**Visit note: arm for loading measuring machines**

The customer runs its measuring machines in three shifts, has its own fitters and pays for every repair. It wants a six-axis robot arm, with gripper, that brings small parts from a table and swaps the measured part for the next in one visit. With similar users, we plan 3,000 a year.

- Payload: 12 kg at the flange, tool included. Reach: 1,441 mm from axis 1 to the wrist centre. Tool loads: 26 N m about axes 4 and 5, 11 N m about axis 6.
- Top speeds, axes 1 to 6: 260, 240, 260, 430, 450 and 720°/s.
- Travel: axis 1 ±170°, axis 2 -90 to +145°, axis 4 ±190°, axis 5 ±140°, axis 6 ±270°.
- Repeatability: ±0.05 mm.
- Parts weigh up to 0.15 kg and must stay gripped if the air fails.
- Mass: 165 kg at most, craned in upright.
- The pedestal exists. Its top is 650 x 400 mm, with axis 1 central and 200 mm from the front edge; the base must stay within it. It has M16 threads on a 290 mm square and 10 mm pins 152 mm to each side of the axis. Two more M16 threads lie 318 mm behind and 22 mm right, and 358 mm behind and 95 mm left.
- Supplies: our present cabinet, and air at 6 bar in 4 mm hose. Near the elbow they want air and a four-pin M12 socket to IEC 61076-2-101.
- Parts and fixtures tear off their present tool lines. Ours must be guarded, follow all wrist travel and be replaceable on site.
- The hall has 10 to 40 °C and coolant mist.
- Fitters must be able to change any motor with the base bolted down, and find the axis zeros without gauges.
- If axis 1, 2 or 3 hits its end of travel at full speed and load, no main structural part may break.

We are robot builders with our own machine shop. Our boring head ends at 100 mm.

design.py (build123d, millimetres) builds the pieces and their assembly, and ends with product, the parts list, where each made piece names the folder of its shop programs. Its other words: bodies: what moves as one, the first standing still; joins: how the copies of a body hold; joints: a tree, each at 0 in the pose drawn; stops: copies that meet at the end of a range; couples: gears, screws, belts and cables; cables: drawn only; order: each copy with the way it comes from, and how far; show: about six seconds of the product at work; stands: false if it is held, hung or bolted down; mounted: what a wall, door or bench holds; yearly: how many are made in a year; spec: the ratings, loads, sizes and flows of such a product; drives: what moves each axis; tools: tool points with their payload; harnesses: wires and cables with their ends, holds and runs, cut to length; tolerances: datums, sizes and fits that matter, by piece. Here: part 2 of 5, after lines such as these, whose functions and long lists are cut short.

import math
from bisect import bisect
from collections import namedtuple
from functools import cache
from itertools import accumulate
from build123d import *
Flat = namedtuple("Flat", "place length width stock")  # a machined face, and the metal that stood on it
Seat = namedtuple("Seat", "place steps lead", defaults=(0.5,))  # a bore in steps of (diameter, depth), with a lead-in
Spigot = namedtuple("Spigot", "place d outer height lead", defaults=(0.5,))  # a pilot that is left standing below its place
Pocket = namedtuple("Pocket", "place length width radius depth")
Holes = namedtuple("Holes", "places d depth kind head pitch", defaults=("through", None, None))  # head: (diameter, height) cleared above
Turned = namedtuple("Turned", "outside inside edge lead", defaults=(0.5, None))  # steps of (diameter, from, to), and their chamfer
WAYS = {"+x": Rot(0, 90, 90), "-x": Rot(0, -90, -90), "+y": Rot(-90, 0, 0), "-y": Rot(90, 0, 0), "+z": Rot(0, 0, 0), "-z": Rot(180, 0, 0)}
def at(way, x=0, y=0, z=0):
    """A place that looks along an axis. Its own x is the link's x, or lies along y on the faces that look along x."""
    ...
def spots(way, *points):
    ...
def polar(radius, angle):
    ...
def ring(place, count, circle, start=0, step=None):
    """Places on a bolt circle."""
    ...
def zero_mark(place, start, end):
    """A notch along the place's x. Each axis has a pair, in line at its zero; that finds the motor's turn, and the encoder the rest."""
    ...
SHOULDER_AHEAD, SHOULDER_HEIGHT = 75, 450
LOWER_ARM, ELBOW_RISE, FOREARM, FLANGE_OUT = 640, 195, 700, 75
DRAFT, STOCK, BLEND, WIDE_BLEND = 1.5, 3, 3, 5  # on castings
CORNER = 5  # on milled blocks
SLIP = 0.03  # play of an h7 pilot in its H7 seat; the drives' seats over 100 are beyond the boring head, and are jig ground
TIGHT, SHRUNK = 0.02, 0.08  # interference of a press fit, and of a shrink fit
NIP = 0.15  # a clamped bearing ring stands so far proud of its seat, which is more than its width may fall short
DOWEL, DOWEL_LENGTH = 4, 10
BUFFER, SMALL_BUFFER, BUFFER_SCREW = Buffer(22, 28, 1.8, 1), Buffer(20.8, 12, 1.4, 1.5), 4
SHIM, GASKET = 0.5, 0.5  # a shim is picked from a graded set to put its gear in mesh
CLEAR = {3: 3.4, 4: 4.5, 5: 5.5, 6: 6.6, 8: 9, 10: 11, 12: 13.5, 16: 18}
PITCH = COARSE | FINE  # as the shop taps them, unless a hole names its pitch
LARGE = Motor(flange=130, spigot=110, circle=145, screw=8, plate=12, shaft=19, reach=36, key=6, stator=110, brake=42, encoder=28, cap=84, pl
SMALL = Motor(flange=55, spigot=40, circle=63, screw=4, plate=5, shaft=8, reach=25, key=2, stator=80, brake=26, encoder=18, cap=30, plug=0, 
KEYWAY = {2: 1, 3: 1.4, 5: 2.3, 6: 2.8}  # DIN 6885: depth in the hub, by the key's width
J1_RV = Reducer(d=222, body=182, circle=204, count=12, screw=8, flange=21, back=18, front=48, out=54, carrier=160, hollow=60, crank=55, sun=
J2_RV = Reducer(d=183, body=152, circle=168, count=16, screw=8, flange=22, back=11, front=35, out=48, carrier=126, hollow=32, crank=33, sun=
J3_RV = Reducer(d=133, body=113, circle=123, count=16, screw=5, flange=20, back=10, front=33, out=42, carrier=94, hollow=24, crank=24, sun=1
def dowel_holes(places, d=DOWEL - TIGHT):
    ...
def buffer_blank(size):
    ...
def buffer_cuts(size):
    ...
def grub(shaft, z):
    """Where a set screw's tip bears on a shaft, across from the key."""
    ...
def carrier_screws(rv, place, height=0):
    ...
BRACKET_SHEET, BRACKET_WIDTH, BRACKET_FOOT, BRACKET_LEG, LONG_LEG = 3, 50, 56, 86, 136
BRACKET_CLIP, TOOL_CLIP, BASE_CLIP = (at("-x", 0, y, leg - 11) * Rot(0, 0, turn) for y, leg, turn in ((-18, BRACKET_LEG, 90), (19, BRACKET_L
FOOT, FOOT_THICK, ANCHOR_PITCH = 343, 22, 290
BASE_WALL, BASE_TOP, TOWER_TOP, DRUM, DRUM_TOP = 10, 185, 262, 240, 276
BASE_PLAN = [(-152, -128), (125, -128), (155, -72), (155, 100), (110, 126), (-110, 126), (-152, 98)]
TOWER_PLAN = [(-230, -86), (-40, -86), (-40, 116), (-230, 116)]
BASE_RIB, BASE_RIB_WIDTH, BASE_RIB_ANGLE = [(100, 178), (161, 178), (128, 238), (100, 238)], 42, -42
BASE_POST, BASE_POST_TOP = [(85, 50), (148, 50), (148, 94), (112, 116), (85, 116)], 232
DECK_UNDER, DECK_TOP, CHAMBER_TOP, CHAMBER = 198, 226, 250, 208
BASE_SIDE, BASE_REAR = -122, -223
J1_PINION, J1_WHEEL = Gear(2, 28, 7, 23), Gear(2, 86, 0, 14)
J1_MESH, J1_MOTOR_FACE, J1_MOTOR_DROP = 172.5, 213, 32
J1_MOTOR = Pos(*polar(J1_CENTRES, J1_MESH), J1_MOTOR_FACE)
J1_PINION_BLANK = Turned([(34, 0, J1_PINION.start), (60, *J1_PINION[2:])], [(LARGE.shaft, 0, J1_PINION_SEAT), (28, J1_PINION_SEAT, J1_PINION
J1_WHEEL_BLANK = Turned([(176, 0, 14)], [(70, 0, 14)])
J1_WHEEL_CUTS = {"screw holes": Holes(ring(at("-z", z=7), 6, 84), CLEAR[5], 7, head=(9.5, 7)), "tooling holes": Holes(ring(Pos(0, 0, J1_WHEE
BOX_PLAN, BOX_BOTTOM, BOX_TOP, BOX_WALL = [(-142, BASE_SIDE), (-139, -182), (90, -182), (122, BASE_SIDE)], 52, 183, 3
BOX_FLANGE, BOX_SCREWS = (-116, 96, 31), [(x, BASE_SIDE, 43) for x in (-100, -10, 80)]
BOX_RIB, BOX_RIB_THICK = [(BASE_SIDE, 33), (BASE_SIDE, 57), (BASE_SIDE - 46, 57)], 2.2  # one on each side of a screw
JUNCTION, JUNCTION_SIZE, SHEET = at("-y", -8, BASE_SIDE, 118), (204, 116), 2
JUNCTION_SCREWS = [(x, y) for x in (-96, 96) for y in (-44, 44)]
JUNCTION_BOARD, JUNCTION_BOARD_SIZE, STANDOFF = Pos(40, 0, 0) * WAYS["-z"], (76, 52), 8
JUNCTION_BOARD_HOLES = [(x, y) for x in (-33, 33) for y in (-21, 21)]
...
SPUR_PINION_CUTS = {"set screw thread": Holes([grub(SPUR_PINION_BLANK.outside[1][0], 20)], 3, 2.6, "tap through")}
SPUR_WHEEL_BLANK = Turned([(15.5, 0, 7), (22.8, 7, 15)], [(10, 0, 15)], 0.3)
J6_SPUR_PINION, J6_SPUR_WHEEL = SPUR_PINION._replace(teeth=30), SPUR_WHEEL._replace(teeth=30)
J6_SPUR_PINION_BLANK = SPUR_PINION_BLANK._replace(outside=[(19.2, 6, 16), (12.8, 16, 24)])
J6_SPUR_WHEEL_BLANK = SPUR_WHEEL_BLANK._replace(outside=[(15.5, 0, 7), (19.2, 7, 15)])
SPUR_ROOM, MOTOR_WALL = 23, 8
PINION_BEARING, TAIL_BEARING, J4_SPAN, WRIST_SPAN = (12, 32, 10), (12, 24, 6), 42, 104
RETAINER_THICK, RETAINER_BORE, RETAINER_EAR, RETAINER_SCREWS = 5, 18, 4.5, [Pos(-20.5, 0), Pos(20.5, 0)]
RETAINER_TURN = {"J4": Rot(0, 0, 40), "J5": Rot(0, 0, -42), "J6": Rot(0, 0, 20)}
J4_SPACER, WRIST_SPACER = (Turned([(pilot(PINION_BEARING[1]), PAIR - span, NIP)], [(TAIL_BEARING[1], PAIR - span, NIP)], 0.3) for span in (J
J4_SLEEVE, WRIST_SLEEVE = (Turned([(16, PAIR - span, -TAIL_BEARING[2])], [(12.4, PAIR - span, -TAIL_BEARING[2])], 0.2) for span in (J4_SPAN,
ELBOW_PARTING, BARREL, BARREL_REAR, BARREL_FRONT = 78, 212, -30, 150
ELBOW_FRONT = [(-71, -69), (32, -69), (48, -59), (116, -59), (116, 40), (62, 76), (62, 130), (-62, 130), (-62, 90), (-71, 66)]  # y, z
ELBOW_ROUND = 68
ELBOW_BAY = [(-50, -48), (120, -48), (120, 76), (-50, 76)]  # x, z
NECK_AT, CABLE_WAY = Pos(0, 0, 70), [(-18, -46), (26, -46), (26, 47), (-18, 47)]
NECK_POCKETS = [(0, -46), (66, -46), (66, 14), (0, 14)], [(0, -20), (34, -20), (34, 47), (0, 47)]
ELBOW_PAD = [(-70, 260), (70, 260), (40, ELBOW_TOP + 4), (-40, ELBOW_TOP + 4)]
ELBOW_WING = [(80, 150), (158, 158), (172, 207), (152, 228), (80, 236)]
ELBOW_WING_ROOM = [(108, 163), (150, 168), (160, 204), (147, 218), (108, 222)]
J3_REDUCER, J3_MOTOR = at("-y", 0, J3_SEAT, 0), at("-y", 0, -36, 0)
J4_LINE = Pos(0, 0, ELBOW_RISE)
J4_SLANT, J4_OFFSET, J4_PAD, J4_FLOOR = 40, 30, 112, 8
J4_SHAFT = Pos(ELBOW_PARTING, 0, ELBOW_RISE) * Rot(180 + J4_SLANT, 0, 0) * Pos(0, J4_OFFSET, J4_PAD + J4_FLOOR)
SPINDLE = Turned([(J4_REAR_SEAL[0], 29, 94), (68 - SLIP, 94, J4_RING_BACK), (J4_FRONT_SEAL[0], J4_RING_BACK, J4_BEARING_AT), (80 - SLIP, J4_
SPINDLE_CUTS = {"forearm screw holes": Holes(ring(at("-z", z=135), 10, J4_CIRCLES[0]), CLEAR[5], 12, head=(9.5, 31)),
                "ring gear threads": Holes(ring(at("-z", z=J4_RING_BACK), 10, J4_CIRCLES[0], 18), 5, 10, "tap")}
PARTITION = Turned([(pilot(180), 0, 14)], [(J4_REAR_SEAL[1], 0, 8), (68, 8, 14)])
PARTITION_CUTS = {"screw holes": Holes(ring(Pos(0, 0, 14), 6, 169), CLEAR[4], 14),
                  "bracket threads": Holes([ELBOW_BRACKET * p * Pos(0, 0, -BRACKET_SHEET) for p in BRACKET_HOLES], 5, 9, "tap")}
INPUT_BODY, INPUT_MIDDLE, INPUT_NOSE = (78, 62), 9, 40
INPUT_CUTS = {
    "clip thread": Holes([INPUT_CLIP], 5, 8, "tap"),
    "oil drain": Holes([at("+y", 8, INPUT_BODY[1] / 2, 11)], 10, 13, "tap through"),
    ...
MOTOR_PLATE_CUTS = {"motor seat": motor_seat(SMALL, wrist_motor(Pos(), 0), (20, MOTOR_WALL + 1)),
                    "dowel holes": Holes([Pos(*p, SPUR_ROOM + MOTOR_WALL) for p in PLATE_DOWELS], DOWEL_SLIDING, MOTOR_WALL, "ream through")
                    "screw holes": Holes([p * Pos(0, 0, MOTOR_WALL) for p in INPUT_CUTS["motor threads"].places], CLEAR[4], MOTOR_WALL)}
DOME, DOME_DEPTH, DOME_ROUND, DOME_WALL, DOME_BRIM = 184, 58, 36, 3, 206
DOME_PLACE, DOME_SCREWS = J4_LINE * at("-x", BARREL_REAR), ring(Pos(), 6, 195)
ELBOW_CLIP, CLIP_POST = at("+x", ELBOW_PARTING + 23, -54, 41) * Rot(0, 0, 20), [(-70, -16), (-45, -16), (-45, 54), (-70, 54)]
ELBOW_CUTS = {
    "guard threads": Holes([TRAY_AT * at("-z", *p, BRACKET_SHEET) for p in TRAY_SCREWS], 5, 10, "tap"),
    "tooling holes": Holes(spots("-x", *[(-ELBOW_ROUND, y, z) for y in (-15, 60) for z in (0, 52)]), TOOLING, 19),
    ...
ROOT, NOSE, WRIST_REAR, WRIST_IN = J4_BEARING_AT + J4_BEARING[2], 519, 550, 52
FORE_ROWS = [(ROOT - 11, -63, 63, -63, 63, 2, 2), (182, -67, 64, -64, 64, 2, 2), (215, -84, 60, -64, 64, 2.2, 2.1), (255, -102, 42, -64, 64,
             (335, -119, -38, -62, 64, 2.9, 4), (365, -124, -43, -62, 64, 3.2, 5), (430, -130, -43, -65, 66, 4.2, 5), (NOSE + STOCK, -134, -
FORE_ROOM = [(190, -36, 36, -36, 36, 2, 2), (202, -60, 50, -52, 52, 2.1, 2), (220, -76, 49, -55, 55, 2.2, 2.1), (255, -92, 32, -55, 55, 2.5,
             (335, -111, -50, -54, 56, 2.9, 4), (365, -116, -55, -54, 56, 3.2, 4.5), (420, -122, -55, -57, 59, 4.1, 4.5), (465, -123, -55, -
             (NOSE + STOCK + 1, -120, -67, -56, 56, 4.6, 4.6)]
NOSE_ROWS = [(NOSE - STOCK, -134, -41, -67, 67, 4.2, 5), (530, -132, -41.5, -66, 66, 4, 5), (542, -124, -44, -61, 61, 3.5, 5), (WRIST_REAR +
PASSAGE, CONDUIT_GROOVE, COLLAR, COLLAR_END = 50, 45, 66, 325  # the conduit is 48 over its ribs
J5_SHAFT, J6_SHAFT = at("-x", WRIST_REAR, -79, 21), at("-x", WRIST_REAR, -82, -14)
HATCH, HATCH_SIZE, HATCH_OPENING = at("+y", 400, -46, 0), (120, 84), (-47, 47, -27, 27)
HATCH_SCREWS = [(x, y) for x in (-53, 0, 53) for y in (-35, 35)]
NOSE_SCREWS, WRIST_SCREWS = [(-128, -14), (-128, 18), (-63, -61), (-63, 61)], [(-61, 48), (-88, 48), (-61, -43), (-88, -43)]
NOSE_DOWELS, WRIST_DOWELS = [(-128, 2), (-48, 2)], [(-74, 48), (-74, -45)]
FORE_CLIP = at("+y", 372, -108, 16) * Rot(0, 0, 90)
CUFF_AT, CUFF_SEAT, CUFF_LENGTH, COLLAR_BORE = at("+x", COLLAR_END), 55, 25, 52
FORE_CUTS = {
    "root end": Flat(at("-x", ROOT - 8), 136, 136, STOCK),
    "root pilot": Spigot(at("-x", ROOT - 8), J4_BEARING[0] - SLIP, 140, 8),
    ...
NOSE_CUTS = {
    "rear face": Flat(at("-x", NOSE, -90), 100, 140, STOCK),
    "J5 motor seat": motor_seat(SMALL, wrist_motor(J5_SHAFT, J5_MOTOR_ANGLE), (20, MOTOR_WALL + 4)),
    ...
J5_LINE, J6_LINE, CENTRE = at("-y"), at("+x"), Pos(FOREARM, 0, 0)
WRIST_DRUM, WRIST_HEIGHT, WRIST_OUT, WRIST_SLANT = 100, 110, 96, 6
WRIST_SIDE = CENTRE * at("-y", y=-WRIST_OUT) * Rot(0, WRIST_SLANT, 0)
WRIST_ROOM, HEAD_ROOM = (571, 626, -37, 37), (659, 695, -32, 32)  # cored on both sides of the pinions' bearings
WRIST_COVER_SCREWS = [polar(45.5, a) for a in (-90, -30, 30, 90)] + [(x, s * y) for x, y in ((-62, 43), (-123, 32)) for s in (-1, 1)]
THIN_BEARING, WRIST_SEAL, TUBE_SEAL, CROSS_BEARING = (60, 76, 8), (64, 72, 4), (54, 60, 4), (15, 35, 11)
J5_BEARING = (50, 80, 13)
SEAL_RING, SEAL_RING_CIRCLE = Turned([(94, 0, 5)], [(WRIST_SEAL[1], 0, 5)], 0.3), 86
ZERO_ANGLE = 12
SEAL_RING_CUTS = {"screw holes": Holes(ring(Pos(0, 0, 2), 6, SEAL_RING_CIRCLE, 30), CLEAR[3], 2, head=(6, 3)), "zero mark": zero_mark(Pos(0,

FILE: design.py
WRIST_CUTS = {
    "inner face": Flat(at("+y", 655, -WRIST_IN - NIP), 230, 130, STOCK + NIP),
    "bearing seat": Seat(at("+y", FOREARM, -WRIST_IN), [J5_BEARING[1:], (72, 18)]),
    "seal ring threads": Holes(ring(at("+y", FOREARM, -WRIST_IN), 6, SEAL_RING_CIRCLE, 30), 3, 7, "tap"),
    "cover face": Flat(WRIST_SIDE * Pos(-50, 0), 220, 120, STOCK),
    "gear room": Seat(at("-y", FOREARM, -104), [(84, 36.2)], 0),
    "cover threads": Holes([WRIST_SIDE * Pos(*p) for p in WRIST_COVER_SCREWS], 3, 7, "tap"),
    "rear face": Flat(at("-x", WRIST_REAR, -80), 80, 124, STOCK),
    "J5 pinion bore": Seat(J5_SHAFT, [(PINION_BEARING[1], WRIST_SPAN), (23, 126)]),
    "J6 pinion bore": Seat(J6_SHAFT, [(PINION_BEARING[1], WRIST_SPAN), (23, 122)]),
    "retainer threads": Holes([shaft * RETAINER_TURN[axis] * p for axis, shaft in (("J5", J5_SHAFT), ("J6", J6_SHAFT)) for p in RETAINER_SCREWS], 4, 12.5, "tap"),
    "dowel holes": dowel_holes([at("-x", WRIST_REAR, *p) for p in WRIST_DOWELS]),
    "oil ports": Holes([at("+z", FOREARM, -79.5, 49.2), at("-z", FOREARM, -79.5, -49.2)], 10, 11, "tap through"),
    "rear threads": Holes([at("-x", WRIST_REAR, *p) for p in WRIST_SCREWS], 5, 12, "tap"),
}
TILT_DRUM, TILT_IN, TILT_FACE, TILT_TOP, TILT_END, TILT_ROOM = 94, 26, 41, 19, 62, 71
GUARD = [(28, 22), (28, -15), (33, -15), (45, -7), (46, 22)]  # y, x
TILT_SCREWS = dict(count=6, circle=84, start=75, step=42)
# Two keepers reach into the conduit's last groove and hold it to the tilting housing, clear of the turning flange
KEEPERS = [Pos(TILT_TOP - 1, 0, 0) * Rot(turn, 0, 0) * Rot(0, DRAFT, 0) * WAYS["-x"] for turn in (0, 180)]
KEEPER_WIDTH, KEEPER_REACH, KEEPER_SCREWS = 42, 40, ring(Pos(), 2, 70, 65, 50)
TILT_CUTS = {
    "hub face": Seat(J5_LINE * Pos(0, 0, TILT_FACE + 11), [(TILT_DRUM + 2, 11)], 0),
    "hub seat": Seat(J5_LINE * Pos(0, 0, TILT_FACE), [(TILT_ROOM, 9)]),
    "bevel groove": Spigot(J5_LINE * Pos(0, 0, TILT_FACE - 9), 54, TILT_ROOM - 0.5, 3.5, 0),
    "end face": Flat(J6_LINE * Pos(0, 0, TILT_END - NIP), 100, 100, STOCK + NIP),
    "bearing and seal seats": Seat(J6_LINE * Pos(0, 0, TILT_END), [(THIN_BEARING[1], 8), (TILT_ROOM + 0.5, 33.6), (TUBE_SEAL[1], 41), (55, 45)]),
    "seal ring threads": Holes(ring(J6_LINE * Pos(0, 0, TILT_END), 6, SEAL_RING_CIRCLE, 30), 3, 7, "tap"),
    "hub screw holes": Holes(ring(J5_LINE * Pos(0, 0, TILT_FACE), **TILT_SCREWS), CLEAR[4], 11),
    "hub screw seats": Holes(ring(at("+y", y=-24), **TILT_SCREWS), 7.5, 6, "flat"),
    "keeper threads": Holes([keeper * p for keeper in KEEPERS for p in KEEPER_SCREWS], 3, 7, "tap"),
}
# The cross shaft's two 7202 B bearings stand back to back against a web in the hub, and carry the overhung J6 ring gear
CROSS_SEATS, HUB_END, HUB_SHOULDER, HUB_JOURNAL, WRIST_JOURNAL = (39, 51), 62, 58, J5_BEARING[0] + TIGHT / 2, THIN_BEARING[0] + TIGHT / 2
HUB_WEB = (CROSS_SEATS[0] + CROSS_BEARING[2], CROSS_SEATS[1])
HUB = Turned([(TILT_ROOM - SLIP, CROSS_SEATS[0], TILT_FACE), (TILT_DRUM, TILT_FACE, 46), (WRIST_SEAL[0], 46, WRIST_IN - 0.8), (HUB_SHOULDER, WRIST_IN - 0.8, WRIST_IN), (HUB_JOURNAL, WRIST_IN, HUB_END)],
             [(CROSS_BEARING[1] - TIGHT / 2, CROSS_SEATS[0], HUB_WEB[0]), (29, *HUB_WEB), (CROSS_BEARING[1] - TIGHT / 2, CROSS_SEATS[1], HUB_END)], 0.3)
# The J5 ring gear sits solidly on the hub's end, right under its screws, and is centred in the bearing's bore.
# A graded ring fills the gap to the pressed inner ring, line to line, so that nothing dishes the gear
J5_RING_SCREWS, J5_RING_WEB = ring(Pos(0, 0, HUB_END), 16, 42.5), 4
HUB_CUTS = {"housing threads": Holes(ring(Pos(0, 0, 46), **TILT_SCREWS), 4, 5, "tap through"), "ring gear threads": Holes(J5_RING_SCREWS, 3, 7, "tap"),
            "zero mark": zero_mark(Pos(0, 0, 46) * Rot(0, 0, ZERO_ANGLE), 41, 50)}
# The hardened cross shaft takes each gear by a round with two flats, all ground for a press fit, which has no play: diameter, and across the flats.
BEVEL_DRIVE, RING_DRIVE, BEVEL_SEAT, CROSS_STEP, CROSS_END = (22, 16), (14.5, 11), 34, CROSS_SEATS[0] - 2 * SHIM, 75
CROSS_SHAFT = Turned([(BEVEL_DRIVE[0] + TIGHT, 32.5, CROSS_STEP), (CROSS_BEARING[0], CROSS_STEP, HUB_END - 0.5), (RING_DRIVE[0] + TIGHT, HUB_END - 0.5, CROSS_END)], [], 0.3)
CROSS_FLATS = {f"{name} flat {k}": Pocket(Rot(0, 0, 180 * k) * at("+x", (d + TIGHT) / 2, 0, start + length / 2) * Rot(0, 0, 90), length, 32, length / 2, (d - across) / 2)
               for name, (d, across), start, length in (("bevel", BEVEL_DRIVE, BEVEL_SEAT, 7), ("ring", RING_DRIVE, HUB_END, 14)) for k in (1, 2)}
CROSS_CUTS = CROSS_FLATS | {"end thread": Holes([Pos(0, 0, CROSS_END)], 5, 11, "tap")}
CROSS_SLEEVE = Turned([(20, *HUB_WEB)], [(15.2, *HUB_WEB)], 0.1)
KEY, KEY_SEAT, SHAFT_KEY = (3, 3, 6), 1.8, at("+x", 5, 0, 7)  # DIN 6885 A
MITRE_MODULE, MITRE_TEETH, MITRE_FACE, MITRE_BORE = 1.5, 45, 5, 55
MITRE_BACKLASH = 0.015  # of the lapped pair, 1.5 minutes of arc; a shim behind each gear sets it
J6_BEARING_AT = TILT_END - THIN_BEARING[2]
MITRE_GRUBS = [Rot(0, 0, turn) * grub(MITRE_BORE + SHRUNK, 47) for turn in (0, 180)]
FLANGE = Turned([(TUBE_SEAL[0], TILT_TOP, 33), (MITRE_BORE + SHRUNK, 33, J6_BEARING_AT + NIP), (WRIST_JOURNAL, J6_BEARING_AT + NIP, TILT_END), (WRIST_SEAL[0], TILT_END, 68), (79, 68, FLANGE_OUT)],
                [(PASSAGE, TILT_TOP, FLANGE_OUT)], 0.3)
FLANGE_CIRCLE, DOWEL_ANGLE, TOOL_PILOT, TOOL_PLAY = 70, 22.5, 7, 0.1  # the anodised pilot is a d9 hand fit and enters before the dowel
FLANGE_CUTS = {"tool threads": Holes(ring(Pos(0, 0, FLANGE_OUT), 8, FLANGE_CIRCLE), 4, 7, "tap through"),
               "dowel hole": Holes(ring(Pos(0, 0, FLANGE_OUT), 1, FLANGE_CIRCLE, DOWEL_ANGLE), DOWEL - TIGHT, 7, "ream through"),
               "zero mark": zero_mark(Pos(0, 0, FLANGE_OUT) * Rot(0, 0, -ZERO_ANGLE), 36, 43)}

# ---------------------------------------------------------------- gripper
BLOCK = (62, 86, 76)
GRIPPER, JAW, STROKE = (66, 30, 28), (26, 10, 7), 4
RACK, RACK_AT = 9, 18
SIDE_SEAT, GRIPPER_SPACER = at("+y", 34, BLOCK[1] / 2), 5
GRIPPERS = [at("+x", BLOCK[0]), SIDE_SEAT * Pos(0, 0, GRIPPER_SPACER)]
GRIPPER_SCREWS = [(-20, -10.5), (20, 10.5)]
THROTTLES = [GRIPPERS[0] * at("-x", -GRIPPER[0] / 2, 6, 12), *[GRIPPERS[1] * at("-y", x, -GRIPPER[1] / 2, 7) for x in (-25, 25)]]
FINGER_BAR, FINGER_WIDTH, FINGER_SCREWS, LONG_TIP, SHORT_TIP = (28, 6), 12, (12, 22), 26, 14
VALVES, VALVE_SIZE, VALVE_PLATE, VALVE_SCREWS = at("-y", BLOCK[0] / 2, -BLOCK[1] / 2), (60, 44, 32), 8, [(-24, 0), (24, 0)]
WINDOW, BACK = at("+z", BLOCK[0] / 2, 0, BLOCK[2] / 2), at("-z", BLOCK[0] / 2, 0, -BLOCK[2] / 2)
PANE, PANE_SCREWS = (60, 84), [(x, y) for x in (-25, 25) for y in (-37.5, 37.5)]
TOOL_BOARD, TOOL_BOARD_SIZE, TOOL_BOARD_HOLES = Pos(35, 0, STANDOFF - BLOCK[2] / 2) * Rot(0, 0, 90), (58, 36), [(-24, 0), (24, 0)]
TOOL_DOWEL = at("+x") * Pos(*polar(FLANGE_CIRCLE / 2, DOWEL_ANGLE)) * WAYS["-z"]
BLOCK_CUTS = {
    "room": Pocket(Pos(35, 0, BLOCK[2] / 2), 42, 64, 6.5, BLOCK[2] / 2 + 1),
    "window threads": Holes([WINDOW * Pos(*p) for p in PANE_SCREWS], 3, 7, "tap"),
    "room from behind": Pocket(at("-z", 35, 0, -BLOCK[2] / 2), 42, 64, 6.5, BLOCK[2] / 2),
    "back threads": Holes([BACK * Pos(*p) for p in PANE_SCREWS], 3, 7, "tap"),
    "pilot": Spigot(at("-x", -TOOL_PILOT), PASSAGE - TOOL_PLAY, 120, TOOL_PILOT, 1),
    "line passage": Seat(at("-x", -TOOL_PILOT), [(20, TOOL_PILOT + 15)], 1),
    "dowel hole": dowel_holes([TOOL_DOWEL], DOWEL),
    "dowel lead-in": Seat(TOOL_DOWEL, [(DOWEL, 0.5)]),
    "flange screw holes": Holes(ring(at("-x"), 4, FLANGE_CIRCLE, 45), CLEAR[4], 10),
    "flange screw seats": Holes(ring(GRIPPERS[0], 4, FLANGE_CIRCLE, 45), 8, BLOCK[0] - 10, "flat"),
    "lower gripper threads": Holes([GRIPPERS[0] * Pos(*p) for p in GRIPPER_SCREWS], 4, 6, "tap through"),
    "lower hose hole": Holes([GRIPPERS[0]], 16, 6),
    "side gripper threads": Holes([SIDE_SEAT * Pos(*p) for p in GRIPPER_SCREWS], 4, 7, "tap"),
    "side hose hole": Holes([SIDE_SEAT], 16, 11),
    "valve threads": Holes([VALVES * Pos(*p) for p in VALVE_SCREWS], 4, 7.5, "tap"),
    "valve opening": Seat(VALVES * Pos(2, 0), [(32, 13)]),
}


# ================================================================ features
def section(x, y0, y1, z0, z1, n0, n1):
    """The outline across X at x. It is widest at z = 0, the parting, and leans in from there by the draft."""
    y, half, edges, count = (y0 + y1) / 2, (y1 - y0) / 2, [], 16
    for high in (z1, z0):
        if abs(high) < 1e-6:
            edges.append(Edge.make_line((x, y1, 0), (x, y0, 0)))
            continue
        lean, fine = math.tan(math.radians(DRAFT)) * abs(high), []
        for k in range(401):
            c, s = polar(1, k * 180 / 400)
            power = 2 / (n1 if c > 0 else n0)
            rise = s ** power if 0 < k < 400 else 0
            fine.append(Vector(x, y + (half - lean * rise) * math.copysign(abs(c) ** power, c), high * rise))
        run = [0, *accumulate((b - a).length for a, b in zip(fine, fine[1:]))]
        marks = [(bisect(run, s := run[-1] * k / count) - 1, s) for k in range(1, count)]
        points = [fine[0], *(fine[i] + (fine[i + 1] - fine[i]) * ((s - run[i]) / (run[i + 1] - run[i])) for i, s in marks), fine[-1]]
        ways = [Vector(0, -lean, way * high).normalized() * (run[-1] / count) for way in (1, -1)]
        edges.append(Edge.make_spline(points, ways, parameters=list(range(count + 1)), scale=False))
    return Wire(edges)


def even(rows):
    """Rows at even steps, on curves that pass through the given ones and never overshoot them."""
    steps = [math.hypot(b[0] - a[0], max(abs(v - u) for u, v in zip(a[1:5], b[1:5]))) for a, b in zip(rows, rows[1:])]
    rates = [[(v - u) / h for u, v in zip(a, b)] for a, b, h in zip(rows, rows[1:], steps)]
    slopes = [rates[0], *([2 * p * q / (p + q) if p * q > 0 else 0 for p, q in zip(a, b)] for a, b in zip(rates, rates[1:])), rates[-1]]
    out, count = [], min(max(round(sum(steps) / 15), 2 * len(rows)), 40)
    for i in range(count):
        s, k = i * sum(steps) / (count - 1), 0
        while k < len(steps) - 1 and s > steps[k]:
            s, k = s - steps[k], k + 1
        t, h = s / steps[k], steps[k]
        out.append([(1 + 2 * t) * (1 - t) ** 2 * a + t * (1 - t) ** 2 * h * p + t * t * (3 - 2 * t) * b + t * t * (t - 1) * h * q for a, b, p, q in zip(rows[k], rows[k + 1], slopes[k], slopes[k + 1])])
    return out


def sculpted(rows, plane=Plane.XY):
    """A smooth solid lofted along the plane's x."""
    return Solid.make_loft([plane * section(*row) for row in even(rows)])


def inset(corners, by):
    """A convex outline, given anticlockwise, moved inward."""
    out = []
    for a, b, c in zip(corners[-1:] + corners, corners, corners[1:] + corners):
        u, v = (Vector(b) - Vector(a)).normalized(), (Vector(c) - Vector(b)).normalized()
        out.append((b[0] - by * (u.Y + v.Y) / (1 + u.dot(v)), b[1] + by * (u.X + v.X) / (1 + u.dot(v))))
    return out


def oblong(x0, x1, y0, y1):
    return [(x0, y0), (x1, y0), (x1, y1), (x0, y1)]


def prism(place, corners, height, radius=0, taper=0, crown=0):
    """An outline with rounded corners, raised from a place with draft; crown rounds its top edge."""
    with BuildPart() as part:
        with BuildSketch() as outline:
            Polygon(*corners, align=None)
            if radius:
                fillet(outline.vertices(), radius)
        extrude(amount=height, dir=(0, 0, 1))
        if taper:
            draft([face for face in part.faces() if abs(face.normal_at().Z) < 0.5], Plane.XY, taper)
        if crown:
            fillet(part.edges().group_by(Axis.Z)[-1], crown)
    return place * part.part


def boss(place, d, height, taper=DRAFT, crown=0):
    with BuildPart() as part:
        with BuildSketch(Plane.XZ) as half:
            Polygon((0, 0), (d / 2, 0), (d / 2 - height * math.tan(math.radians(taper)), height), (0, height), align=None)
            if crown:
                fillet(half.vertices().group_by(Axis.Y)[-1].sort_by(Axis.X)[-1], crown)
        revolve(axis=Axis.Z)
    return place * part.part


def spun(*points):
    """A solid of revolution about z, from (radius, z) points."""
    with BuildPart() as part:
        with BuildSketch(Plane.XZ):
            Polygon(*[p for p, q in zip(points, points[1:] + points[:1]) if math.dist(p, q) > 1e-6], align=None)
        revolve(axis=Axis.Z)
    return part.part


def tube(bore, d, start, end):
    return spun((bore / 2, start), (d / 2, start), (d / 2, end), (bore / 2, end))


def contour(steps, edge, side, lead=None):
    """(radius, z) points along the steps of a shaft (side 1) or a bore (side -1), with the proud corners chamfered."""
    points = []
    for k, (d, start, end) in enumerate(steps):
        rises = [max(side * (d - steps[j][0]) / 2, 0) if 0 <= j < len(steps) else edge for j in (k - 1, k + 1)]
        before, after = (rise if rise < edge + 0.5 else edge for rise in rises)
        after, length = (lead.rise, lead.length) if lead and side > 0 and lead.end == end else (after, after)
        points += [(d / 2 - side * before, start), (d / 2, start + before), (d / 2, end - length), (d / 2 - side * after, end)]
    return [p for p, q in zip(points, points[1:] + [None]) if q is None or math.dist(p, q) > 1e-6]


def turned(shape):
    outside = contour(shape.outside, shape.edge, 1, shape.lead)
    inside = contour(shape.inside, shape.edge, -1) if shape.inside else [(0, outside[0][1]), (0, outside[-1][1])]
    return spun(*outside, *inside[::-1])


def tap_pitch(holes):
    return holes.pitch or PITCH[holes.d]


def pilot_depth(holes):
    """How deep the drill goes at its full diameter before a blind thread is tapped or a blind hole reamed."""
    return holes.depth + (2 * tap_pitch(holes) if holes.kind == "tap" else 1)


def pilot_size(holes):
    return round((holes.d - tap_pitch(holes)) * 10 + 0.01) / 10 if "tap" in holes.kind else round(holes.d - 0.2, 1)


def cutter(cut):
    """What a machined feature takes away, about its own place."""
    if isinstance(cut, Flat):
        return prism(Pos(), oblong(-cut.length / 2, cut.length / 2, -cut.width / 2, cut.width / 2), cut.stock + 1, 10)
    if isinstance(cut, Pocket):
        with BuildPart() as pocket:
            with BuildSketch():
                SlotOverall(cut.width, cut.length, rotation=90) if cut.length == 2 * cut.radius else RectangleRounded(cut.length, cut.width, cut.radius)
            extrude(amount=-cut.depth)
        return pocket.part
    if isinstance(cut, Spigot):
        return spun((cut.d / 2 - cut.lead - 0.5, 0.5), (cut.d / 2, -cut.lead), (cut.d / 2, -cut.height), (cut.outer / 2, -cut.height), (cut.outer / 2, 0.5))
    if isinstance(cut, Seat):
        points, top = [(0, 0.5), (cut.steps[0][0] / 2 + cut.lead, 0.5), (cut.steps[0][0] / 2 + cut.lead, 0)], -cut.lead
        for d, depth in cut.steps:
            points, top = points + [(d / 2, top), (d / 2, -depth)], -depth
        return spun(*points, (0, top))
    d, height = cut.head or (cut.d, 0)
    points = [(0, height + 0.5), (d / 2, height + 0.5), (d / 2, 0), (cut.d / 2, 0)]
    if cut.kind in ("tap", "ream"):
        r, deep = pilot_size(cut) / 2, pilot_depth(cut)
        return spun(*points, (cut.d / 2, -cut.depth), (r, -cut.depth), (r, -deep), (0, -deep - r * math.tan(math.radians(20))))
    depth = cut.depth + 0.5 * (cut.kind != "flat")
    return spun(*points, (cut.d / 2, -depth), (0, -depth))


def machine(cuts):
    """Cuts a table of features, in its order, from the part that is being built."""
    for cut in cuts.values():
        tool = cutter(cut)
        with Locations(*(cut.places if isinstance(cut, Holes) else [cut.place])):
            add(tool, mode=Mode.SUBTRACT)


def blend(casting, radius, keep=lambda edge: True):
    """Rounds the sharp inside corners of the casting that is being built."""
    solid, sides, hollow = casting.part.solid(), {}, []
    for face in solid.faces():
        for edge in face.edges():
            sides.setdefault(edge, []).append(face)
    for edge, faces in sides.items():
        if len(faces) == 2 and keep(edge):
            a, b = (face.normal_at(edge @ 0.5) for face in faces)
            if a.get_angle(b) > 6 and solid.is_inside(edge @ 0.5 + (a - b).normalized() * 0.1):
                hollow.append(edge)
    fillet(hollow, radius)


def flank(module, teeth, backlash):
    """One side of an involute tooth of 20 degrees, as (radius, angle from the tooth's middle), from root to tip."""
    pitch = module * teeth / 2
    base, root, tip = pitch * math.cos(math.radians(20)), pitch - 1.25 * module, pitch + module
    roll = lambda r: math.degrees(math.sqrt(max(r * r / base ** 2 - 1, 0)) - math.acos(min(base / r, 1)))
    half, low = 90 / teeth - math.degrees(backlash / 2 / pitch) + roll(pitch), max(base, root)
    return [(r, half - roll(r)) for r in [root] * (root < base) + [low + (tip - low) * k / 4 for k in range(5)]]


def backlash(gear):
    return round(0.06 * gear.module, 2)


def cut_teeth(gear):
    """Cuts the gaps of a spur gear from its blank; a tooth stands on +x."""
    side, step = flank(gear.module, gear.teeth, backlash(gear)), 360 / gear.teeth
    with BuildSketch(Plane.XY.offset(gear.start)) as gaps:
        with BuildLine() as gap:
            near, far = [polar(r, a) for r, a in side], [polar(r, step - a) for r, a in side]
            for points in (near, far):
                Spline(*points[-5:])
                if len(points) > 5:
                    Line(*points[:2])
            ThreePointArc(near[0], polar(side[0][0], step / 2), far[0])
            Polyline(near[-1], polar(side[-1][0] + 1, step / 2), far[-1])
        one = make_face(mode=Mode.PRIVATE)
        with PolarLocations(0, gear.teeth):
            add(one)
    extrude(gaps.sketch, gear.end - gear.start, dir=(0, 0, 1), mode=Mode.SUBTRACT)


def keyway(bore, width, start, end):
    return prism(Pos(0, 0, start), oblong(0, bore / 2 + KEYWAY[width], -width / 2, width / 2), end - start)


def flatted(d, across):
    """A bore with two flats."""
    return tube(0, d, 0, 100) & prism(Pos(), oblong(-across / 2, across / 2, -d, d), 100)


def feather(shaft, width, start, end):
    """The key that a bought shaft comes with."""
    return prism(Pos(0, 0, start), oblong(0, shaft / 2 + KEYWAY[width] - 0.2, -width / 2, width / 2), end - start)


def pierce(points, d):
    """Round holes in the sketch that is being drawn."""
    with Locations(*points):
        Circle(d / 2, mode=Mode.SUBTRACT)


# ================================================================ castings: the skin, the room in it, and the machined piece
@cache
def base_skin():
    with BuildPart() as skin:
        add(prism(Pos(), oblong(-FOOT / 2, FOOT / 2, -FOOT / 2, FOOT / 2), FOOT_THICK, 16, DRAFT, 3))
        add(prism(Pos(), BASE_PLAN, BASE_TOP, 16, DRAFT, 6))
        add(prism(Pos(), TOWER_PLAN, TOWER_TOP, 32, DRAFT, 20))
        add(boss(Pos(0, 0, BASE_TOP - 12), DRUM, DRUM_TOP + STOCK - BASE_TOP + 12))
        add(prism(Pos(0, 0, BASE_TOP - 8), BASE_POST, BASE_POST_TOP - BASE_TOP + 8, 10, DRAFT, 5))
        rib = prism(at("-y", y=BASE_RIB_WIDTH), BASE_RIB, 2 * BASE_RIB_WIDTH) & prism(Pos(0, 0, 178), oblong(90, 175, -BASE_RIB_WIDTH / 2, BASE_RIB_WIDTH / 2), 70, taper=DRAFT)
        add(Rot(0, 0, BASE_RIB_ANGLE) * rib)
        add(prism(Pos(0, 0, TOWER_TOP - 1), J1_LUG, J1_LUG_HEIGHT + 1, 4, DRAFT, 2))
        blend(skin, BLEND)
        extrude(skin.faces().sort_by(Axis.Z)[0], STOCK)
    return skin.part


def panel_recess():
    """The flat for the connector plate, and the motor's door."""
    z = PANEL.position.Z
    door = prism(PANEL * Pos(0, 0, 12) * WAYS["-z"], oblong(-DOOR / 2, DOOR / 2, z - J1_MOTOR_FACE - 2, z + 20), 32, 8, DRAFT)
    return prism(PANEL * Pos(0, 0, 60) * WAYS["-z"], oblong(-115, 115, z - DRUM_TOP - 1, z - 25), 60, 10, DRAFT) + door.split(Plane.XY.offset(-STOCK), Keep.TOP)


@cache
def base_room():
    """The motor and cable room under the deck."""
    under, deck = Pos(0, 0, -STOCK), DECK_UNDER
    with BuildPart() as room:
        add(prism(under, inset(BASE_PLAN, BASE_WALL + 1), BASE_TOP - BASE_WALL + 1, 12, DRAFT, 5))
        add(prism(under, inset(TOWER_PLAN, BASE_WALL + 1), deck, 21, DRAFT, 1))
        add(boss(under, DRUM - 2 * BASE_WALL + 2, deck, crown=5))
        add(prism(Pos(0, 0, deck - 10), oblong(-213, -46, -69, 99), J1_MOTOR_FACE - STOCK - deck + 10, 16, DRAFT, 1))
        add(prism(Pos(0, 0, deck - 10), oblong(-212, -184, -66, 96), TOWER_TOP - deck - 2, 13, DRAFT, 9))
        add(prism(Pos(0, 0, BASE_TOP - 20), inset(BASE_POST, BASE_WALL + 2), BASE_POST_TOP - BASE_TOP + 8, 5, DRAFT, 2))
        add([boss(Pos(x, y, -STOCK), 18, 9, 10) for x, y in xy(BASE_CUTS["tooling holes"].places)])
    return room.part


@cache
def gear_chamber():
    """Above the deck."""
    with BuildPart() as room:
        add([place * tube(0, 50, -STOCK, DECK_TOP - place.position.Z + 1) for place in (Pos(0, 0, DECK_UNDER), J1_MOTOR)])
        add(boss(Pos(0, 0, DECK_TOP), CHAMBER, CHAMBER_TOP - DECK_TOP, crown=5))
        add(prism(Pos(0, 0, DECK_TOP), oblong(-174, -40, -66, 92), CHAMBER_TOP - DECK_TOP - 1, 15, DRAFT, 5))
        add(tube(0, J1_RV.body - 2 * STOCK, CHAMBER_TOP - 1, DRUM_TOP + STOCK))
    return room.part


def make_base():
    with BuildPart() as base:
        add(base_skin())
        add([base_room(), gear_chamber(), panel_recess()], mode=Mode.SUBTRACT)
        machine(BASE_CUTS)
    return base.part


@cache
def turret_skin():
    parting = WALL_OUT - STOCK
    outward, inward = at("-y", y=parting), at("+y", y=parting)
    flipped = lambda corners: [(x, -z) for x, z in corners]
    with BuildPart() as skin:
        add(sculpted(WALL_ROWS, HOOD_PLANE))
        slab = prism(at("+x", -100), [(parting, FLOOR_UNDER - 6), (160, FLOOR_UNDER - 1.5), (160, FLOOR_TOP - 1), (parting, FLOOR_TOP + 6)], 300)
        add(slab & prism(Pos(0, 0, 300), [(x, parting if y == WALL_OUT else y) for x, y in FLOOR_PLAN], 80))
        blend(skin, WIDE_BLEND, lambda edge: edge.center().Z > FLOOR_TOP)
        add(prism(at("+y", SHOULDER_AHEAD, WALL_IN - 1, SHOULDER_HEIGHT), oblong(-68, 68, -68, 68), 4 + STOCK, 14, DRAFT))  # motor pad
        gusset = prism(inward, flipped(oblong(152, 176, 340, 440)), 190, taper=DRAFT)
        add(gusset & prism(at("+x", 140), [(WALL_IN - 5, 335), (85, 335), (85, 350), (WALL_IN - 5, 436)], 50))
        add(prism(at("+y", y=WALL_IN - 1), flipped(oblong(168, 186.5, 345, 372)), 34, 2, 0.6))  # cover lugs
        add(prism(at("+y", y=WALL_IN - 1), flipped(oblong(-92, -74, 345, 374)), 108, 4, DRAFT))
        for lug in (FRONT_STOP, REAR_STOP):
            add(prism(outward, lug, parting - STOP_OUT, 4, DRAFT, 2))
        blend(skin, BLEND, lambda edge: edge.center().Y < parting + 0.1)
        add(prism(outward, MARK_LUG, 6, 4, DRAFT))
        add(prism(inward, flipped(MARK_LUG), 22, 4, DRAFT))
    return skin.part


def make_turret():
    with BuildPart() as turret:
        add(turret_skin())
        machine(TURRET_CUTS)
    return turret.part


@cache
def arm_skin():
    with BuildPart() as skin:
        add(sculpted(ARM_ROWS, ARM_PLANE))
        for place in ARM_CLIPS:
            add(boss(place * Pos(0, 0, -32), 22, 32))
        add(boss(ARM_BOSS * Pos(0, 0, -30), 22, 30, crown=2))
        add([boss(place * Pos(0, 0, -10), 20, 10, crown=2) for place in ARM_PADS])
        blend(skin, WIDE_BLEND, lambda edge: edge.center().Y < -140)
        blend(skin, BLEND)
        (rear, low), (front, high) = ARM_LUG[0], ARM_LUG[2]
        add(prism(at("-x"), oblong(-ARM_LUG_END, 140, low, high), -rear, 5, DRAFT).split(Plane(ARM_BUFFER), Keep.BOTTOM))
        add(prism(at("+x"), oblong(-140, ARM_LUG_END, low, high), front, 5, DRAFT, 2))
        rear, front, end = ARM_LUG_ROOT
        add([prism(at("-x"), oblong(-end, 142, low - 4, high + 4), -rear, 6, DRAFT, 3), prism(at("+x"), oblong(-142, end, low - 4, high + 4), front, 6, DRAFT, 3)])
        face = -SHOULDER_HUB.position.Y
        ear = prism(at("-x"), oblong(face - 4, face + STOP_EAR_THICK, *STOP_EAR[1:]), STOP_EAR[0], 8, DRAFT, 3)
        add(ear.split(Plane(STOP_BLOCK_AT * at("+y", y=STOP_BLOCK[1] / 2 + 6)), Keep.BOTTOM))
    return skin.part

@cache
def arm_room():
    """The hollow of the beam, and the cups round the two bolt rings."""
    with BuildPart() as room:
        add(sculpted(ARM_ROOM, ARM_PLANE))
        add(J2_CARRIER * tube(0, SHOULDER_CUP, J2_RV.out + SHOULDER_WEB + STOCK, 190))
        add(boss(at("+y", -55, -184, 57), 24, 46, 3, 8))  # cores out the root of the stop's ear
        add(J3_CARRIER * tube(0, ELBOW_CUP, J3_RV.out + ELBOW_WEB + STOCK, 180))
    return room.part


def make_lower_arm():
    with BuildPart() as arm:
        add(arm_skin())
        add(arm_room(), mode=Mode.SUBTRACT)
        machine(ARM_CUTS)
    return arm.part


def elbow_prism(corners, rear, front, radius, crown):
    """An outline in y and z, drawn both ways from the elbow's parting."""
    halves = [prism(at("-x", ELBOW_PARTING), [(-y, z) for y, z in corners], ELBOW_PARTING - rear, radius, DRAFT, crown)]
    return halves + [prism(at("+x", ELBOW_PARTING), corners, front - ELBOW_PARTING, radius, DRAFT, crown)] if front else halves


@cache
def elbow_skin():
    with BuildPart() as skin:
        with BuildSketch(Plane.XZ):
            Circle(ELBOW_ROUND)
            Polygon((0, -ELBOW_ROUND), (90, -72), (90, 140), (BARREL_REAR + 2, 140), (BARREL_REAR + 2, 90), (-52, 86), (-62, 74), polar(ELBOW_ROUND, 175), align=None)
        extrude(amount=130, both=True)
        add(elbow_prism(ELBOW_FRONT, -ELBOW_ROUND - 4, None, 8, 0), mode=Mode.INTERSECT)
        add(boss(J4_LINE * at("-x", ELBOW_PARTING), BARREL, ELBOW_PARTING - BARREL_REAR + STOCK))
        add(boss(J4_LINE * at("+x", ELBOW_PARTING), BARREL, BARREL_FRONT + STOCK - ELBOW_PARTING, crown=18))
        add(elbow_prism(ELBOW_PAD, 2, 128, 10, 5))
        add(elbow_prism(ELBOW_WING, -12, 124, 12, 6))
        blend(skin, WIDE_BLEND, lambda edge: edge.center().Z > 100 or edge.center().X > BARREL_REAR + 3)
        pad = [(J4_SHAFT * Pos(0, y, z)).position for y, z in ((-31, STOCK - J4_FLOOR), (31, STOCK - J4_FLOOR), (31, -60), (-31, -60))]
        add(elbow_prism([(p.Y, p.Z) for p in pad], ELBOW_PARTING - 31, ELBOW_PARTING + 31, 4, 2))
        add(elbow_prism(ELBOW_LUG, ELBOW_PARTING - 7, ELBOW_PARTING + 21, 4, 2))
        add(elbow_prism(CLIP_POST, ELBOW_PARTING - 7, ELBOW_CLIP.position.X, 4, 1))
    return skin.part


@cache
def elbow_room():
    """The open motor bay; behind the cover, the gear chamber, the cable room and its ways."""
    with BuildPart() as room:
        add(J4_LINE * J6_LINE * spun((0, -70), (91, -70), (91, 28), (79, 28), (79, 112), (73, 118), (57, 118), (57, 190), (0, 190)))
        add(prism(at("-y", y=130), ELBOW_BAY, 130 - J3_MOTOR.position.Y - STOCK, 16) & prism(at("-x", ELBOW_PARTING), oblong(-140, 140, -90, 90), 160))
        add(prism(at("+x", -80), oblong(77, 130, -70, ELBOW_BAY[2][1]), ELBOW_PARTING + 80))
        add(prism(J4_SHAFT * Pos(0, 0, -22), oblong(-29, 2, 10, 29.5), 22), mode=Mode.SUBTRACT)
        add(J4_SHAFT * tube(0, INPUT_NOSE - 2 * STOCK, -62, 20))
        add(prism(at("+x", -10), oblong(44, 130, -70, -40), ELBOW_PARTING + 10, 4))
        add(prism(J4_SHAFT * Pos(0, 0, STOCK - J4_FLOOR), oblong(-36, 0, -34, 34), 45, 4))
        add(prism(NECK_AT, CABLE_WAY, 60, 12))
        add([prism(NECK_AT, plan, 32, 10, crown=6) for plan in NECK_POCKETS])
        add(prism(at("+x", -2), ELBOW_WING_ROOM, 116, 6))
        add(prism(at("+x", -3), oblong(147, 170, 160, 225), 35), mode=Mode.SUBTRACT)
        add(prism(at("+y", 0, 70), oblong(-1, 26, -214, -168), 50, 8))
    return room.part


def make_elbow_housing():
    with BuildPart() as elbow:
        add(elbow_skin())
        add(elbow_room(), mode=Mode.SUBTRACT)
        machine(ELBOW_CUTS)
    return elbow.part


@cache
def forearm_skin():
    with BuildPart() as skin:
        add(sculpted(FORE_ROWS))
        add(J6_LINE * spun((0, 225), (COLLAR / 2 + 4, 225), (COLLAR / 2, COLLAR_END - 3), (COLLAR / 2 - 2, COLLAR_END - 1), (0, COLLAR_END)))
    return skin.part


@cache
def forearm_room():
    with BuildPart() as room:
        add(sculpted(FORE_ROOM))
        add(J6_LINE * spun((0, 120), (25, 120), (25, 200), (COLLAR_BORE / 2, 215), (COLLAR_BORE / 2, COLLAR_END + 22), (0, COLLAR_END + 22)))
        add(prism(HATCH * Pos(0, 0, -20), oblong(*HATCH_OPENING), 50, 10))
        add(boss(FORE_CLIP * Pos(0, 0, -16), 16, 18), mode=Mode.SUBTRACT)
    return room.part


def make_forearm():
    with BuildPart() as forearm:
        add(forearm_skin())
        add(forearm_room(), mode=Mode.SUBTRACT)
        machine(FORE_CUTS)
    return forearm.part


@cache
def gear_case_skin():
    return sculpted(NOSE_ROWS)


def make_gear_case():
    with BuildPart() as case:
        add(gear_case_skin())
        machine(NOSE_CUTS)
    return case.part


def wrist_outline(rear, r, half, corner):
    """The wrist seen along J5, about its centre: a drum whose flanks run back to the forearm."""
    angle = math.degrees(math.atan2(half, rear) - math.acos(r / math.hypot(half, rear)))
    with BuildSketch() as outline:
        with BuildLine():
            Polyline(polar(r, angle), (rear, half), (rear, -half), polar(r, -angle))
            ThreePointArc(polar(r, -angle), (r, 0), polar(r, angle))
        make_face()
        fillet(outline.vertices().group_by(Axis.X)[0], corner)
    return outline.sketch


@cache
def wrist_skin():
    rear = WRIST_REAR - FOREARM - STOCK
    with BuildPart() as skin:
        extrude(CENTRE * J5_LINE * Pos(0, 0, WRIST_IN - STOCK) * wrist_outline(rear, WRIST_DRUM / 2, WRIST_HEIGHT / 2, 4), 66, dir=(0, -1, 0))
        draft([face for face in skin.faces() if abs(face.normal_at().Y) < 0.5], Plane.XZ.offset(WRIST_IN - STOCK), DRAFT)
        add(prism(WRIST_SIDE * Pos(0, 0, STOCK), oblong(-170, 80, -70, 70), 40), mode=Mode.SUBTRACT)
        add(prism(at("+y", y=-114), oblong(*WRIST_ROOM), 54, 26, 2, 5), mode=Mode.SUBTRACT)
        add(prism(at("+y", y=-114), oblong(*HEAD_ROOM), 45, 10, 2, 3), mode=Mode.SUBTRACT)
        add(prism(at("+x", NOSE), oblong(-114, 0, -WRIST_HEIGHT / 2 - 1, WRIST_HEIGHT / 2 + 1), 250, 30), mode=Mode.INTERSECT)
    return skin.part


def make_wrist_housing():
    with BuildPart() as housing:
        add(wrist_skin())
        machine(WRIST_CUTS)
    return housing.part


def both_ways(corners, height, radius=0, crown=0):
    """An outline drawn up and down from the parting."""
    return prism(Pos(), corners, height, radius, DRAFT, crown) + prism(at("-z"), [(x, -y) for x, y in corners], height, radius, DRAFT, crown)


@cache
def tilt_skin():
    r = TILT_DRUM / 2
    with BuildPart() as skin:
        add(J5_LINE * spun((0, TILT_IN - 2), (r - 4, TILT_IN - 2), (r - 0.3, TILT_IN + 2), (r - 0.3, 50), (0, 50)) & both_ways(oblong(-60, 60, -TILT_FACE - STOCK, 1 - TILT_IN), 50))
        add(J6_LINE * spun((0, TILT_TOP - 2), (r - 6, TILT_TOP - 2), (r, TILT_TOP + 4), (r, 70), (0, 70)) & both_ways(oblong(TILT_TOP - 1, TILT_END + STOCK, -60, 60), 50))
        add(both_ways([(x, y) for y, x in GUARD], 12, 3, 2))
    return skin.part


def make_tilting_housing():
    with BuildPart() as housing:
        add(tilt_skin())
        machine(TILT_CUTS)
    return housing.part


# ================================================================ moulded covers
@cache
def hood_skin():
    return sculpted(HOOD_ROWS, HOOD_PLANE).split(HOOD_END, Keep.BOTTOM)


@cache
def hood_room():
    """One wall inside the skin; it runs a little past the open end and the rim."""
    rows = []
    for before, row, after in zip(HOOD_ROWS[:1] + HOOD_ROWS, HOOD_ROWS, HOOD_ROWS[1:] + HOOD_ROWS[-1:]):
        slope = math.atan2(before[4] - after[4], after[0] - before[0])
        back, less = HOOD_WALL * math.sin(slope), HOOD_WALL * math.cos(slope)
        rows.append((row[0] - back - (row is HOOD_ROWS[0]), row[1] + less, row[2] - less, 0, row[4] - less + 1, *row[5:]))
    return sculpted(rows, HOOD_PLANE.offset(-1)).split(HOOD_END.offset(-HOOD_WALL), Keep.BOTTOM)


HOOD_CUTS = {"screw holes": Holes([p * Pos(0, 0, HOOD_SEAT) for p in HOOD_SCREWS], COLLAR_HOLE, HOOD_SEAT)}


def make_shoulder_cover():
    with BuildPart() as hood:
        add(hood_skin())
        add(hood_room(), mode=Mode.SUBTRACT)
        machine(HOOD_CUTS)
    return hood.part


def battery_cover_body(less):
    """The cover's outside, or with less its inside."""
    (left, rim), (_, front), (knee, _), (right, _) = BOX_PLAN
    with BuildPart() as body:
        with BuildSketch(Plane(at("-y", y=rim))):
            Polygon(*oblong(left + less, right - 1.1 * less, BOX_BOTTOM + less, BOX_TOP - less), align=None)
        with BuildSketch(Plane(at("-y", y=front + less))):
            Polygon(*oblong(left + 3 + less, knee - 0.6 * less, BOX_BOTTOM + 3 + less, BOX_TOP - 3 - less), align=None)
        loft(ruled=True)
        fillet([e for e in body.edges() if e.center().Y < rim - 1], 6 - less)
    return body.part


def make_battery_cover():
    with BuildPart() as cover:
        add(battery_cover_body(0))
        add(prism(at("-y", y=BASE_SIDE), oblong(*BOX_FLANGE, BOX_BOTTOM + 12), BOX_WALL, 5))
        blend(cover, BOX_WALL / 2)
        for x in (x + side for x, _, _ in BOX_SCREWS for side in (-9, 9)):
            add(prism(at("+x", x - 5), BOX_RIB, 10) & prism(at("-y", x, BASE_SIDE), oblong(-BOX_RIB_THICK / 2, BOX_RIB_THICK / 2, 20, 70), 48, taper=0.5))
        add(battery_cover_body(BOX_WALL), mode=Mode.SUBTRACT)
        with Locations(*spots("-y", *BOX_SCREWS)):
            Cylinder(CLEAR[5] / 2, 4 * BOX_WALL, mode=Mode.SUBTRACT)
    return cover.part


def dome_body(less):
    return boss(Pos(), DOME - 2 * less, DOME_DEPTH - less, 3, DOME_ROUND - less)


def make_elbow_cover():
    with BuildPart() as cover:
        add(dome_body(0))
        add(tube(0, DOME_BRIM, 0, DOME_WALL))
        blend(cover, DOME_WALL / 2)
        add(dome_body(DOME_WALL), mode=Mode.SUBTRACT)
        fillet(cover.edges().group_by(Axis.Z)[0].sort_by(SortBy.RADIUS)[0], 1.5 * DOME_WALL)
        with Locations(*DOME_SCREWS):
            Hole(CLEAR[4] / 2)
    return cover.part


# ================================================================ turned and milled pieces
def lathe_piece(shape, cuts=None):
    with BuildPart() as piece:
        add(turned(shape))
        machine(cuts or {})
    return piece.part


def spur_gear(blank, gear, key=None, cuts=None):
    with BuildPart() as piece:
        add(turned(blank))
        if key:
            add(keyway(blank.inside[0][0], key, *blank.inside[0][1:]), mode=Mode.SUBTRACT)
        machine(cuts or {})
        cut_teeth(gear)
    return piece.part


def make_j1_pinion():
    return spur_gear(J1_PINION_BLANK, J1_PINION, LARGE.key)


def make_j1_wheel():
    return spur_gear(J1_WHEEL_BLANK, J1_WHEEL, cuts=J1_WHEEL_CUTS)


def make_spur_pinion():
    return spur_gear(SPUR_PINION_BLANK, SPUR_PINION, SMALL.key, SPUR_PINION_CUTS)


def make_spur_wheel():
    return spur_gear(SPUR_WHEEL_BLANK, SPUR_WHEEL, KEY[0])


def make_j6_spur_pinion():
    return spur_gear(J6_SPUR_PINION_BLANK, J6_SPUR_PINION, SMALL.key, SPUR_PINION_CUTS)


def make_j6_spur_wheel():
    return spur_gear(J6_SPUR_WHEEL_BLANK, J6_SPUR_WHEEL, KEY[0])


def make_guard_spacer():
    return lathe_piece(GUARD_SPACER)


def make_cable_pipe():
    return lathe_piece(PIPE, PIPE_CUTS)


def make_j4_spindle():
    return lathe_piece(SPINDLE, SPINDLE_CUTS)


def make_partition():
    return lathe_piece(PARTITION, PARTITION_CUTS)


def make_j4_spacer():
    return lathe_piece(J4_SPACER)


def make_wrist_spacer():
    return lathe_piece(WRIST_SPACER)


def make_j4_sleeve():
    return lathe_piece(J4_SLEEVE)


def make_wrist_sleeve():
    return lathe_piece(WRIST_SLEEVE)


def make_cross_sleeve():
    return lathe_piece(CROSS_SLEEVE)


def make_seal_ring():
    return lathe_piece(SEAL_RING, SEAL_RING_CUTS)


def make_j5_hub():
    return lathe_piece(HUB, HUB_CUTS)


def make_cross_shaft():
    return lathe_piece(CROSS_SHAFT, CROSS_CUTS)


def make_flange():
    return lathe_piece(FLANGE, FLANGE_CUTS)


def input_outline(z):
    with BuildSketch(Plane.XY.offset(z)) as outline:
        with Locations((INPUT_MIDDLE, 0)):
            RectangleRounded(*INPUT_BODY, CORNER)
    return outline.sketch


def make_input_housing():
    with BuildPart() as housing:
        extrude(input_outline(SPUR_ROOM), -(SPUR_ROOM + J4_SPAN + 2))
        machine(INPUT_CUTS)
    return housing.part


def make_motor_plate():
    with BuildPart() as plate:
        extrude(input_outline(SPUR_ROOM), MOTOR_WALL)
        machine(MOTOR_PLATE_CUTS)
    return plate.part


def make_locating_plate(stock=0):
    """Its edge toward the base is milled; stock is the metal left on it."""
    with BuildPart() as plate:
        with BuildSketch() as outline:
            Polygon(*[(x + stock * (x == DATUM), y) for x, y in APRON_PLAN], align=None)
            fillet(outline.vertices().group_by(Axis.X)[0], CORNER)
            pierce(APRON_BOLTS, CLEAR[ANCHOR])
        extrude(amount=APRON_THICK)
        machine(APRON_CUTS)
    return plate.part


def make_stop_block():
    with BuildPart() as block:
        with BuildSketch(Plane.XY.offset(-STOP_SUNK)):
            RectangleRounded(*STOP_BLOCK, CORNER)
        extrude(amount=STOP_SUNK + STOP_HEIGHT)
        machine(STOP_BLOCK_CUTS)
    return block.part


def make_stop_buffer():
    return lathe_piece(buffer_blank(BUFFER), buffer_cuts(BUFFER))


def make_elbow_buffer():
    return lathe_piece(buffer_blank(SMALL_BUFFER), buffer_cuts(SMALL_BUFFER))


def dog_outline():
    """A tee; the notch in its tip is J1's zero mark."""
    (width, foot), stem = DOG_FOOT, DOG_STEM / 2
    half = [(1.5, -DOG_DROP), (stem, -DOG_DROP), (stem, -foot), (width / 2, -foot), (width / 2, 0)]
    with BuildSketch() as outline:
        Polygon((0, 1.5 - DOG_DROP), *half, *[(-x, y) for x, y in half[::-1]], align=None)
        fillet(outline.vertices().sort_by_distance((0, -foot))[:2], CORNER)
    return outline.sketch


def make_stop_dog():
    with BuildPart() as dog:
        extrude(dog_outline(), DOG_THICK)
        machine(DOG_CUTS)
    return dog.part


def make_gripper_block():
    with BuildPart() as block:
        with BuildSketch(Plane.YZ.offset(-TOOL_PILOT)):
            Rectangle(*BLOCK[1:])
        extrude(amount=BLOCK[0] + TOOL_PILOT)
        machine(BLOCK_CUTS)
    return block.part


def finger_outline(tip):
    length, thick = FINGER_BAR
    return [(0, 0), (length, 0), (length, thick), (4.5, thick), (1.5, thick + tip), (0, thick + tip)]


FINGER_ROOT = 3.5
FINGER_CUTS = {"screw holes": Holes([Pos(x, 0, 3) for x in FINGER_SCREWS], CLEAR[3], 3, head=(6, 3))}


def finger(tip):
    with BuildPart() as piece:
        with BuildSketch(Plane.XZ) as outline:
            Polygon(*finger_outline(tip), align=None)
            fillet(outline.vertices().sort_by_distance(finger_outline(tip)[3])[0], FINGER_ROOT)
        extrude(amount=FINGER_WIDTH / 2, both=True)
        machine(FINGER_CUTS)
    return piece.part


def make_long_finger():
    return finger(LONG_TIP)


def make_short_finger():
    return finger(SHORT_TIP)


# ================================================================ sheet pieces and boards
def xy(places):
    return [(p.position.X, p.position.Y) for p in places]


def plate(size, thick, corner, *holes):
    """A rounded oblong of sheet with holes, each kind as (points, diameter)."""
    with BuildPart() as piece:
        with BuildSketch():
            RectangleRounded(*size, corner)
            for points, d in holes:
                pierce(points, d)
        extrude(amount=thick)
    return piece.part


STANDOFF_HOLE = 4.2
JUNCTION_POSTS, TOOL_POSTS = [JUNCTION_BOARD * Pos(*p) for p in JUNCTION_BOARD_HOLES], [TOOL_BOARD * Pos(*p, -STANDOFF) for p in TOOL_BOARD_HOLES]
HOLDER_HOLES, SOCKET_HOLES = [BATTERY * p for p in BATTERY_SCREWS], [SOCKET * Pos(*p) for p in SOCKET_SCREWS]
BRACKET_CUTS, BASE_BRACKET_CUTS = ({"clip holes": Holes(places, CLEAR[5], BRACKET_SHEET)} for places in ([BRACKET_CLIP, TOOL_CLIP], [BASE_CLIP]))


def make_junction_plate():
    return plate(JUNCTION_SIZE, SHEET, 4, (JUNCTION_SCREWS, CLEAR[4]), (xy(JUNCTION_POSTS), STANDOFF_HOLE), (xy([BATTERY]), 10), (xy(HOLDER_HOLES), CLEAR[3]))


def make_connector_plate():
    """Its tongue closes the door down to the floor."""
    with BuildPart() as panel:
        add(plate(PANEL_SIZE, SHEET, 6, (PANEL_SCREWS, CLEAR[5]), (AIR_INLETS, 12.3), ([EARTH_STUD], 5), (xy(SOCKET_HOLES), CLEAR[4])))
        add(prism(Pos(), oblong(1 - DOOR / 2, DOOR / 2 - 1, 0.5 - PANEL.position.Z, 10 - PANEL_SIZE[1] / 2), SHEET, 2))
        with BuildSketch(Plane(SOCKET)):
            RectangleRounded(*SOCKET_CUTOUT, 2)
        extrude(amount=-SHEET, mode=Mode.SUBTRACT)
    return panel.part


def make_retainer():
    """An oval flange."""
    r, reach = PINION_BEARING[1] / 2, RETAINER_SCREWS[1].position.X
    lean = math.degrees(math.acos((r - RETAINER_EAR) / reach))
    (a, b), (c, d) = polar(r, lean), polar(RETAINER_EAR, lean)
    with BuildPart() as retainer:
        with BuildSketch():
            with BuildLine():
                for s in (1, -1):
                    ThreePointArc((-a, s * b), (0, s * r), (a, s * b))
                    ThreePointArc((s * (reach + c), d), (s * (reach + RETAINER_EAR), 0), (s * (reach + c), -d))
                    Line((s * a, b), (s * (reach + c), d))
                    Line((s * a, -b), (s * (reach + c), -d))
            make_face()
            pierce([(0, 0)], RETAINER_BORE)
            pierce(xy(RETAINER_SCREWS), CLEAR[4])
        extrude(amount=RETAINER_THICK)
    return retainer.part


def bolt_ring(rv, cup):
    holes = xy(carrier_screws(rv, Pos()))
    with BuildPart() as washer:
        with BuildSketch():
            Circle((cup - 3) / 2)
            pierce([(0, 0)], 4 * rv.bolts[0][0] - cup - 2)
            pierce(holes, CLEAR[rv.bolt])
        extrude(amount=RING_THICK)
    return washer.part


def make_shoulder_ring():
    return bolt_ring(J2_RV, SHOULDER_CUP)


def make_elbow_ring():
    return bolt_ring(J3_RV, ELBOW_CUP)


def make_conduit_keeper():
    with BuildPart() as keeper:
        with BuildSketch():
            Circle(KEEPER_REACH)
            Polygon(*oblong(-KEEPER_WIDTH / 2, KEEPER_WIDTH / 2, 14, 50), align=None, mode=Mode.INTERSECT)
            pierce([(0, 0)], CONDUIT_GROOVE)
            pierce(xy(KEEPER_SCREWS), CLEAR[3])
        extrude(amount=SHEET)
    return keeper.part


def make_forearm_cover():
    return plate(HATCH_SIZE, SHEET, 7, (HATCH_SCREWS, CLEAR[4]))


def make_forearm_gasket():
    with BuildPart() as gasket:
        add(plate(HATCH_SIZE, GASKET, 7, (HATCH_SCREWS, CLEAR[4])))
        add(prism(Pos(), oblong(*HATCH_OPENING), GASKET, 10), mode=Mode.SUBTRACT)
    return gasket.part
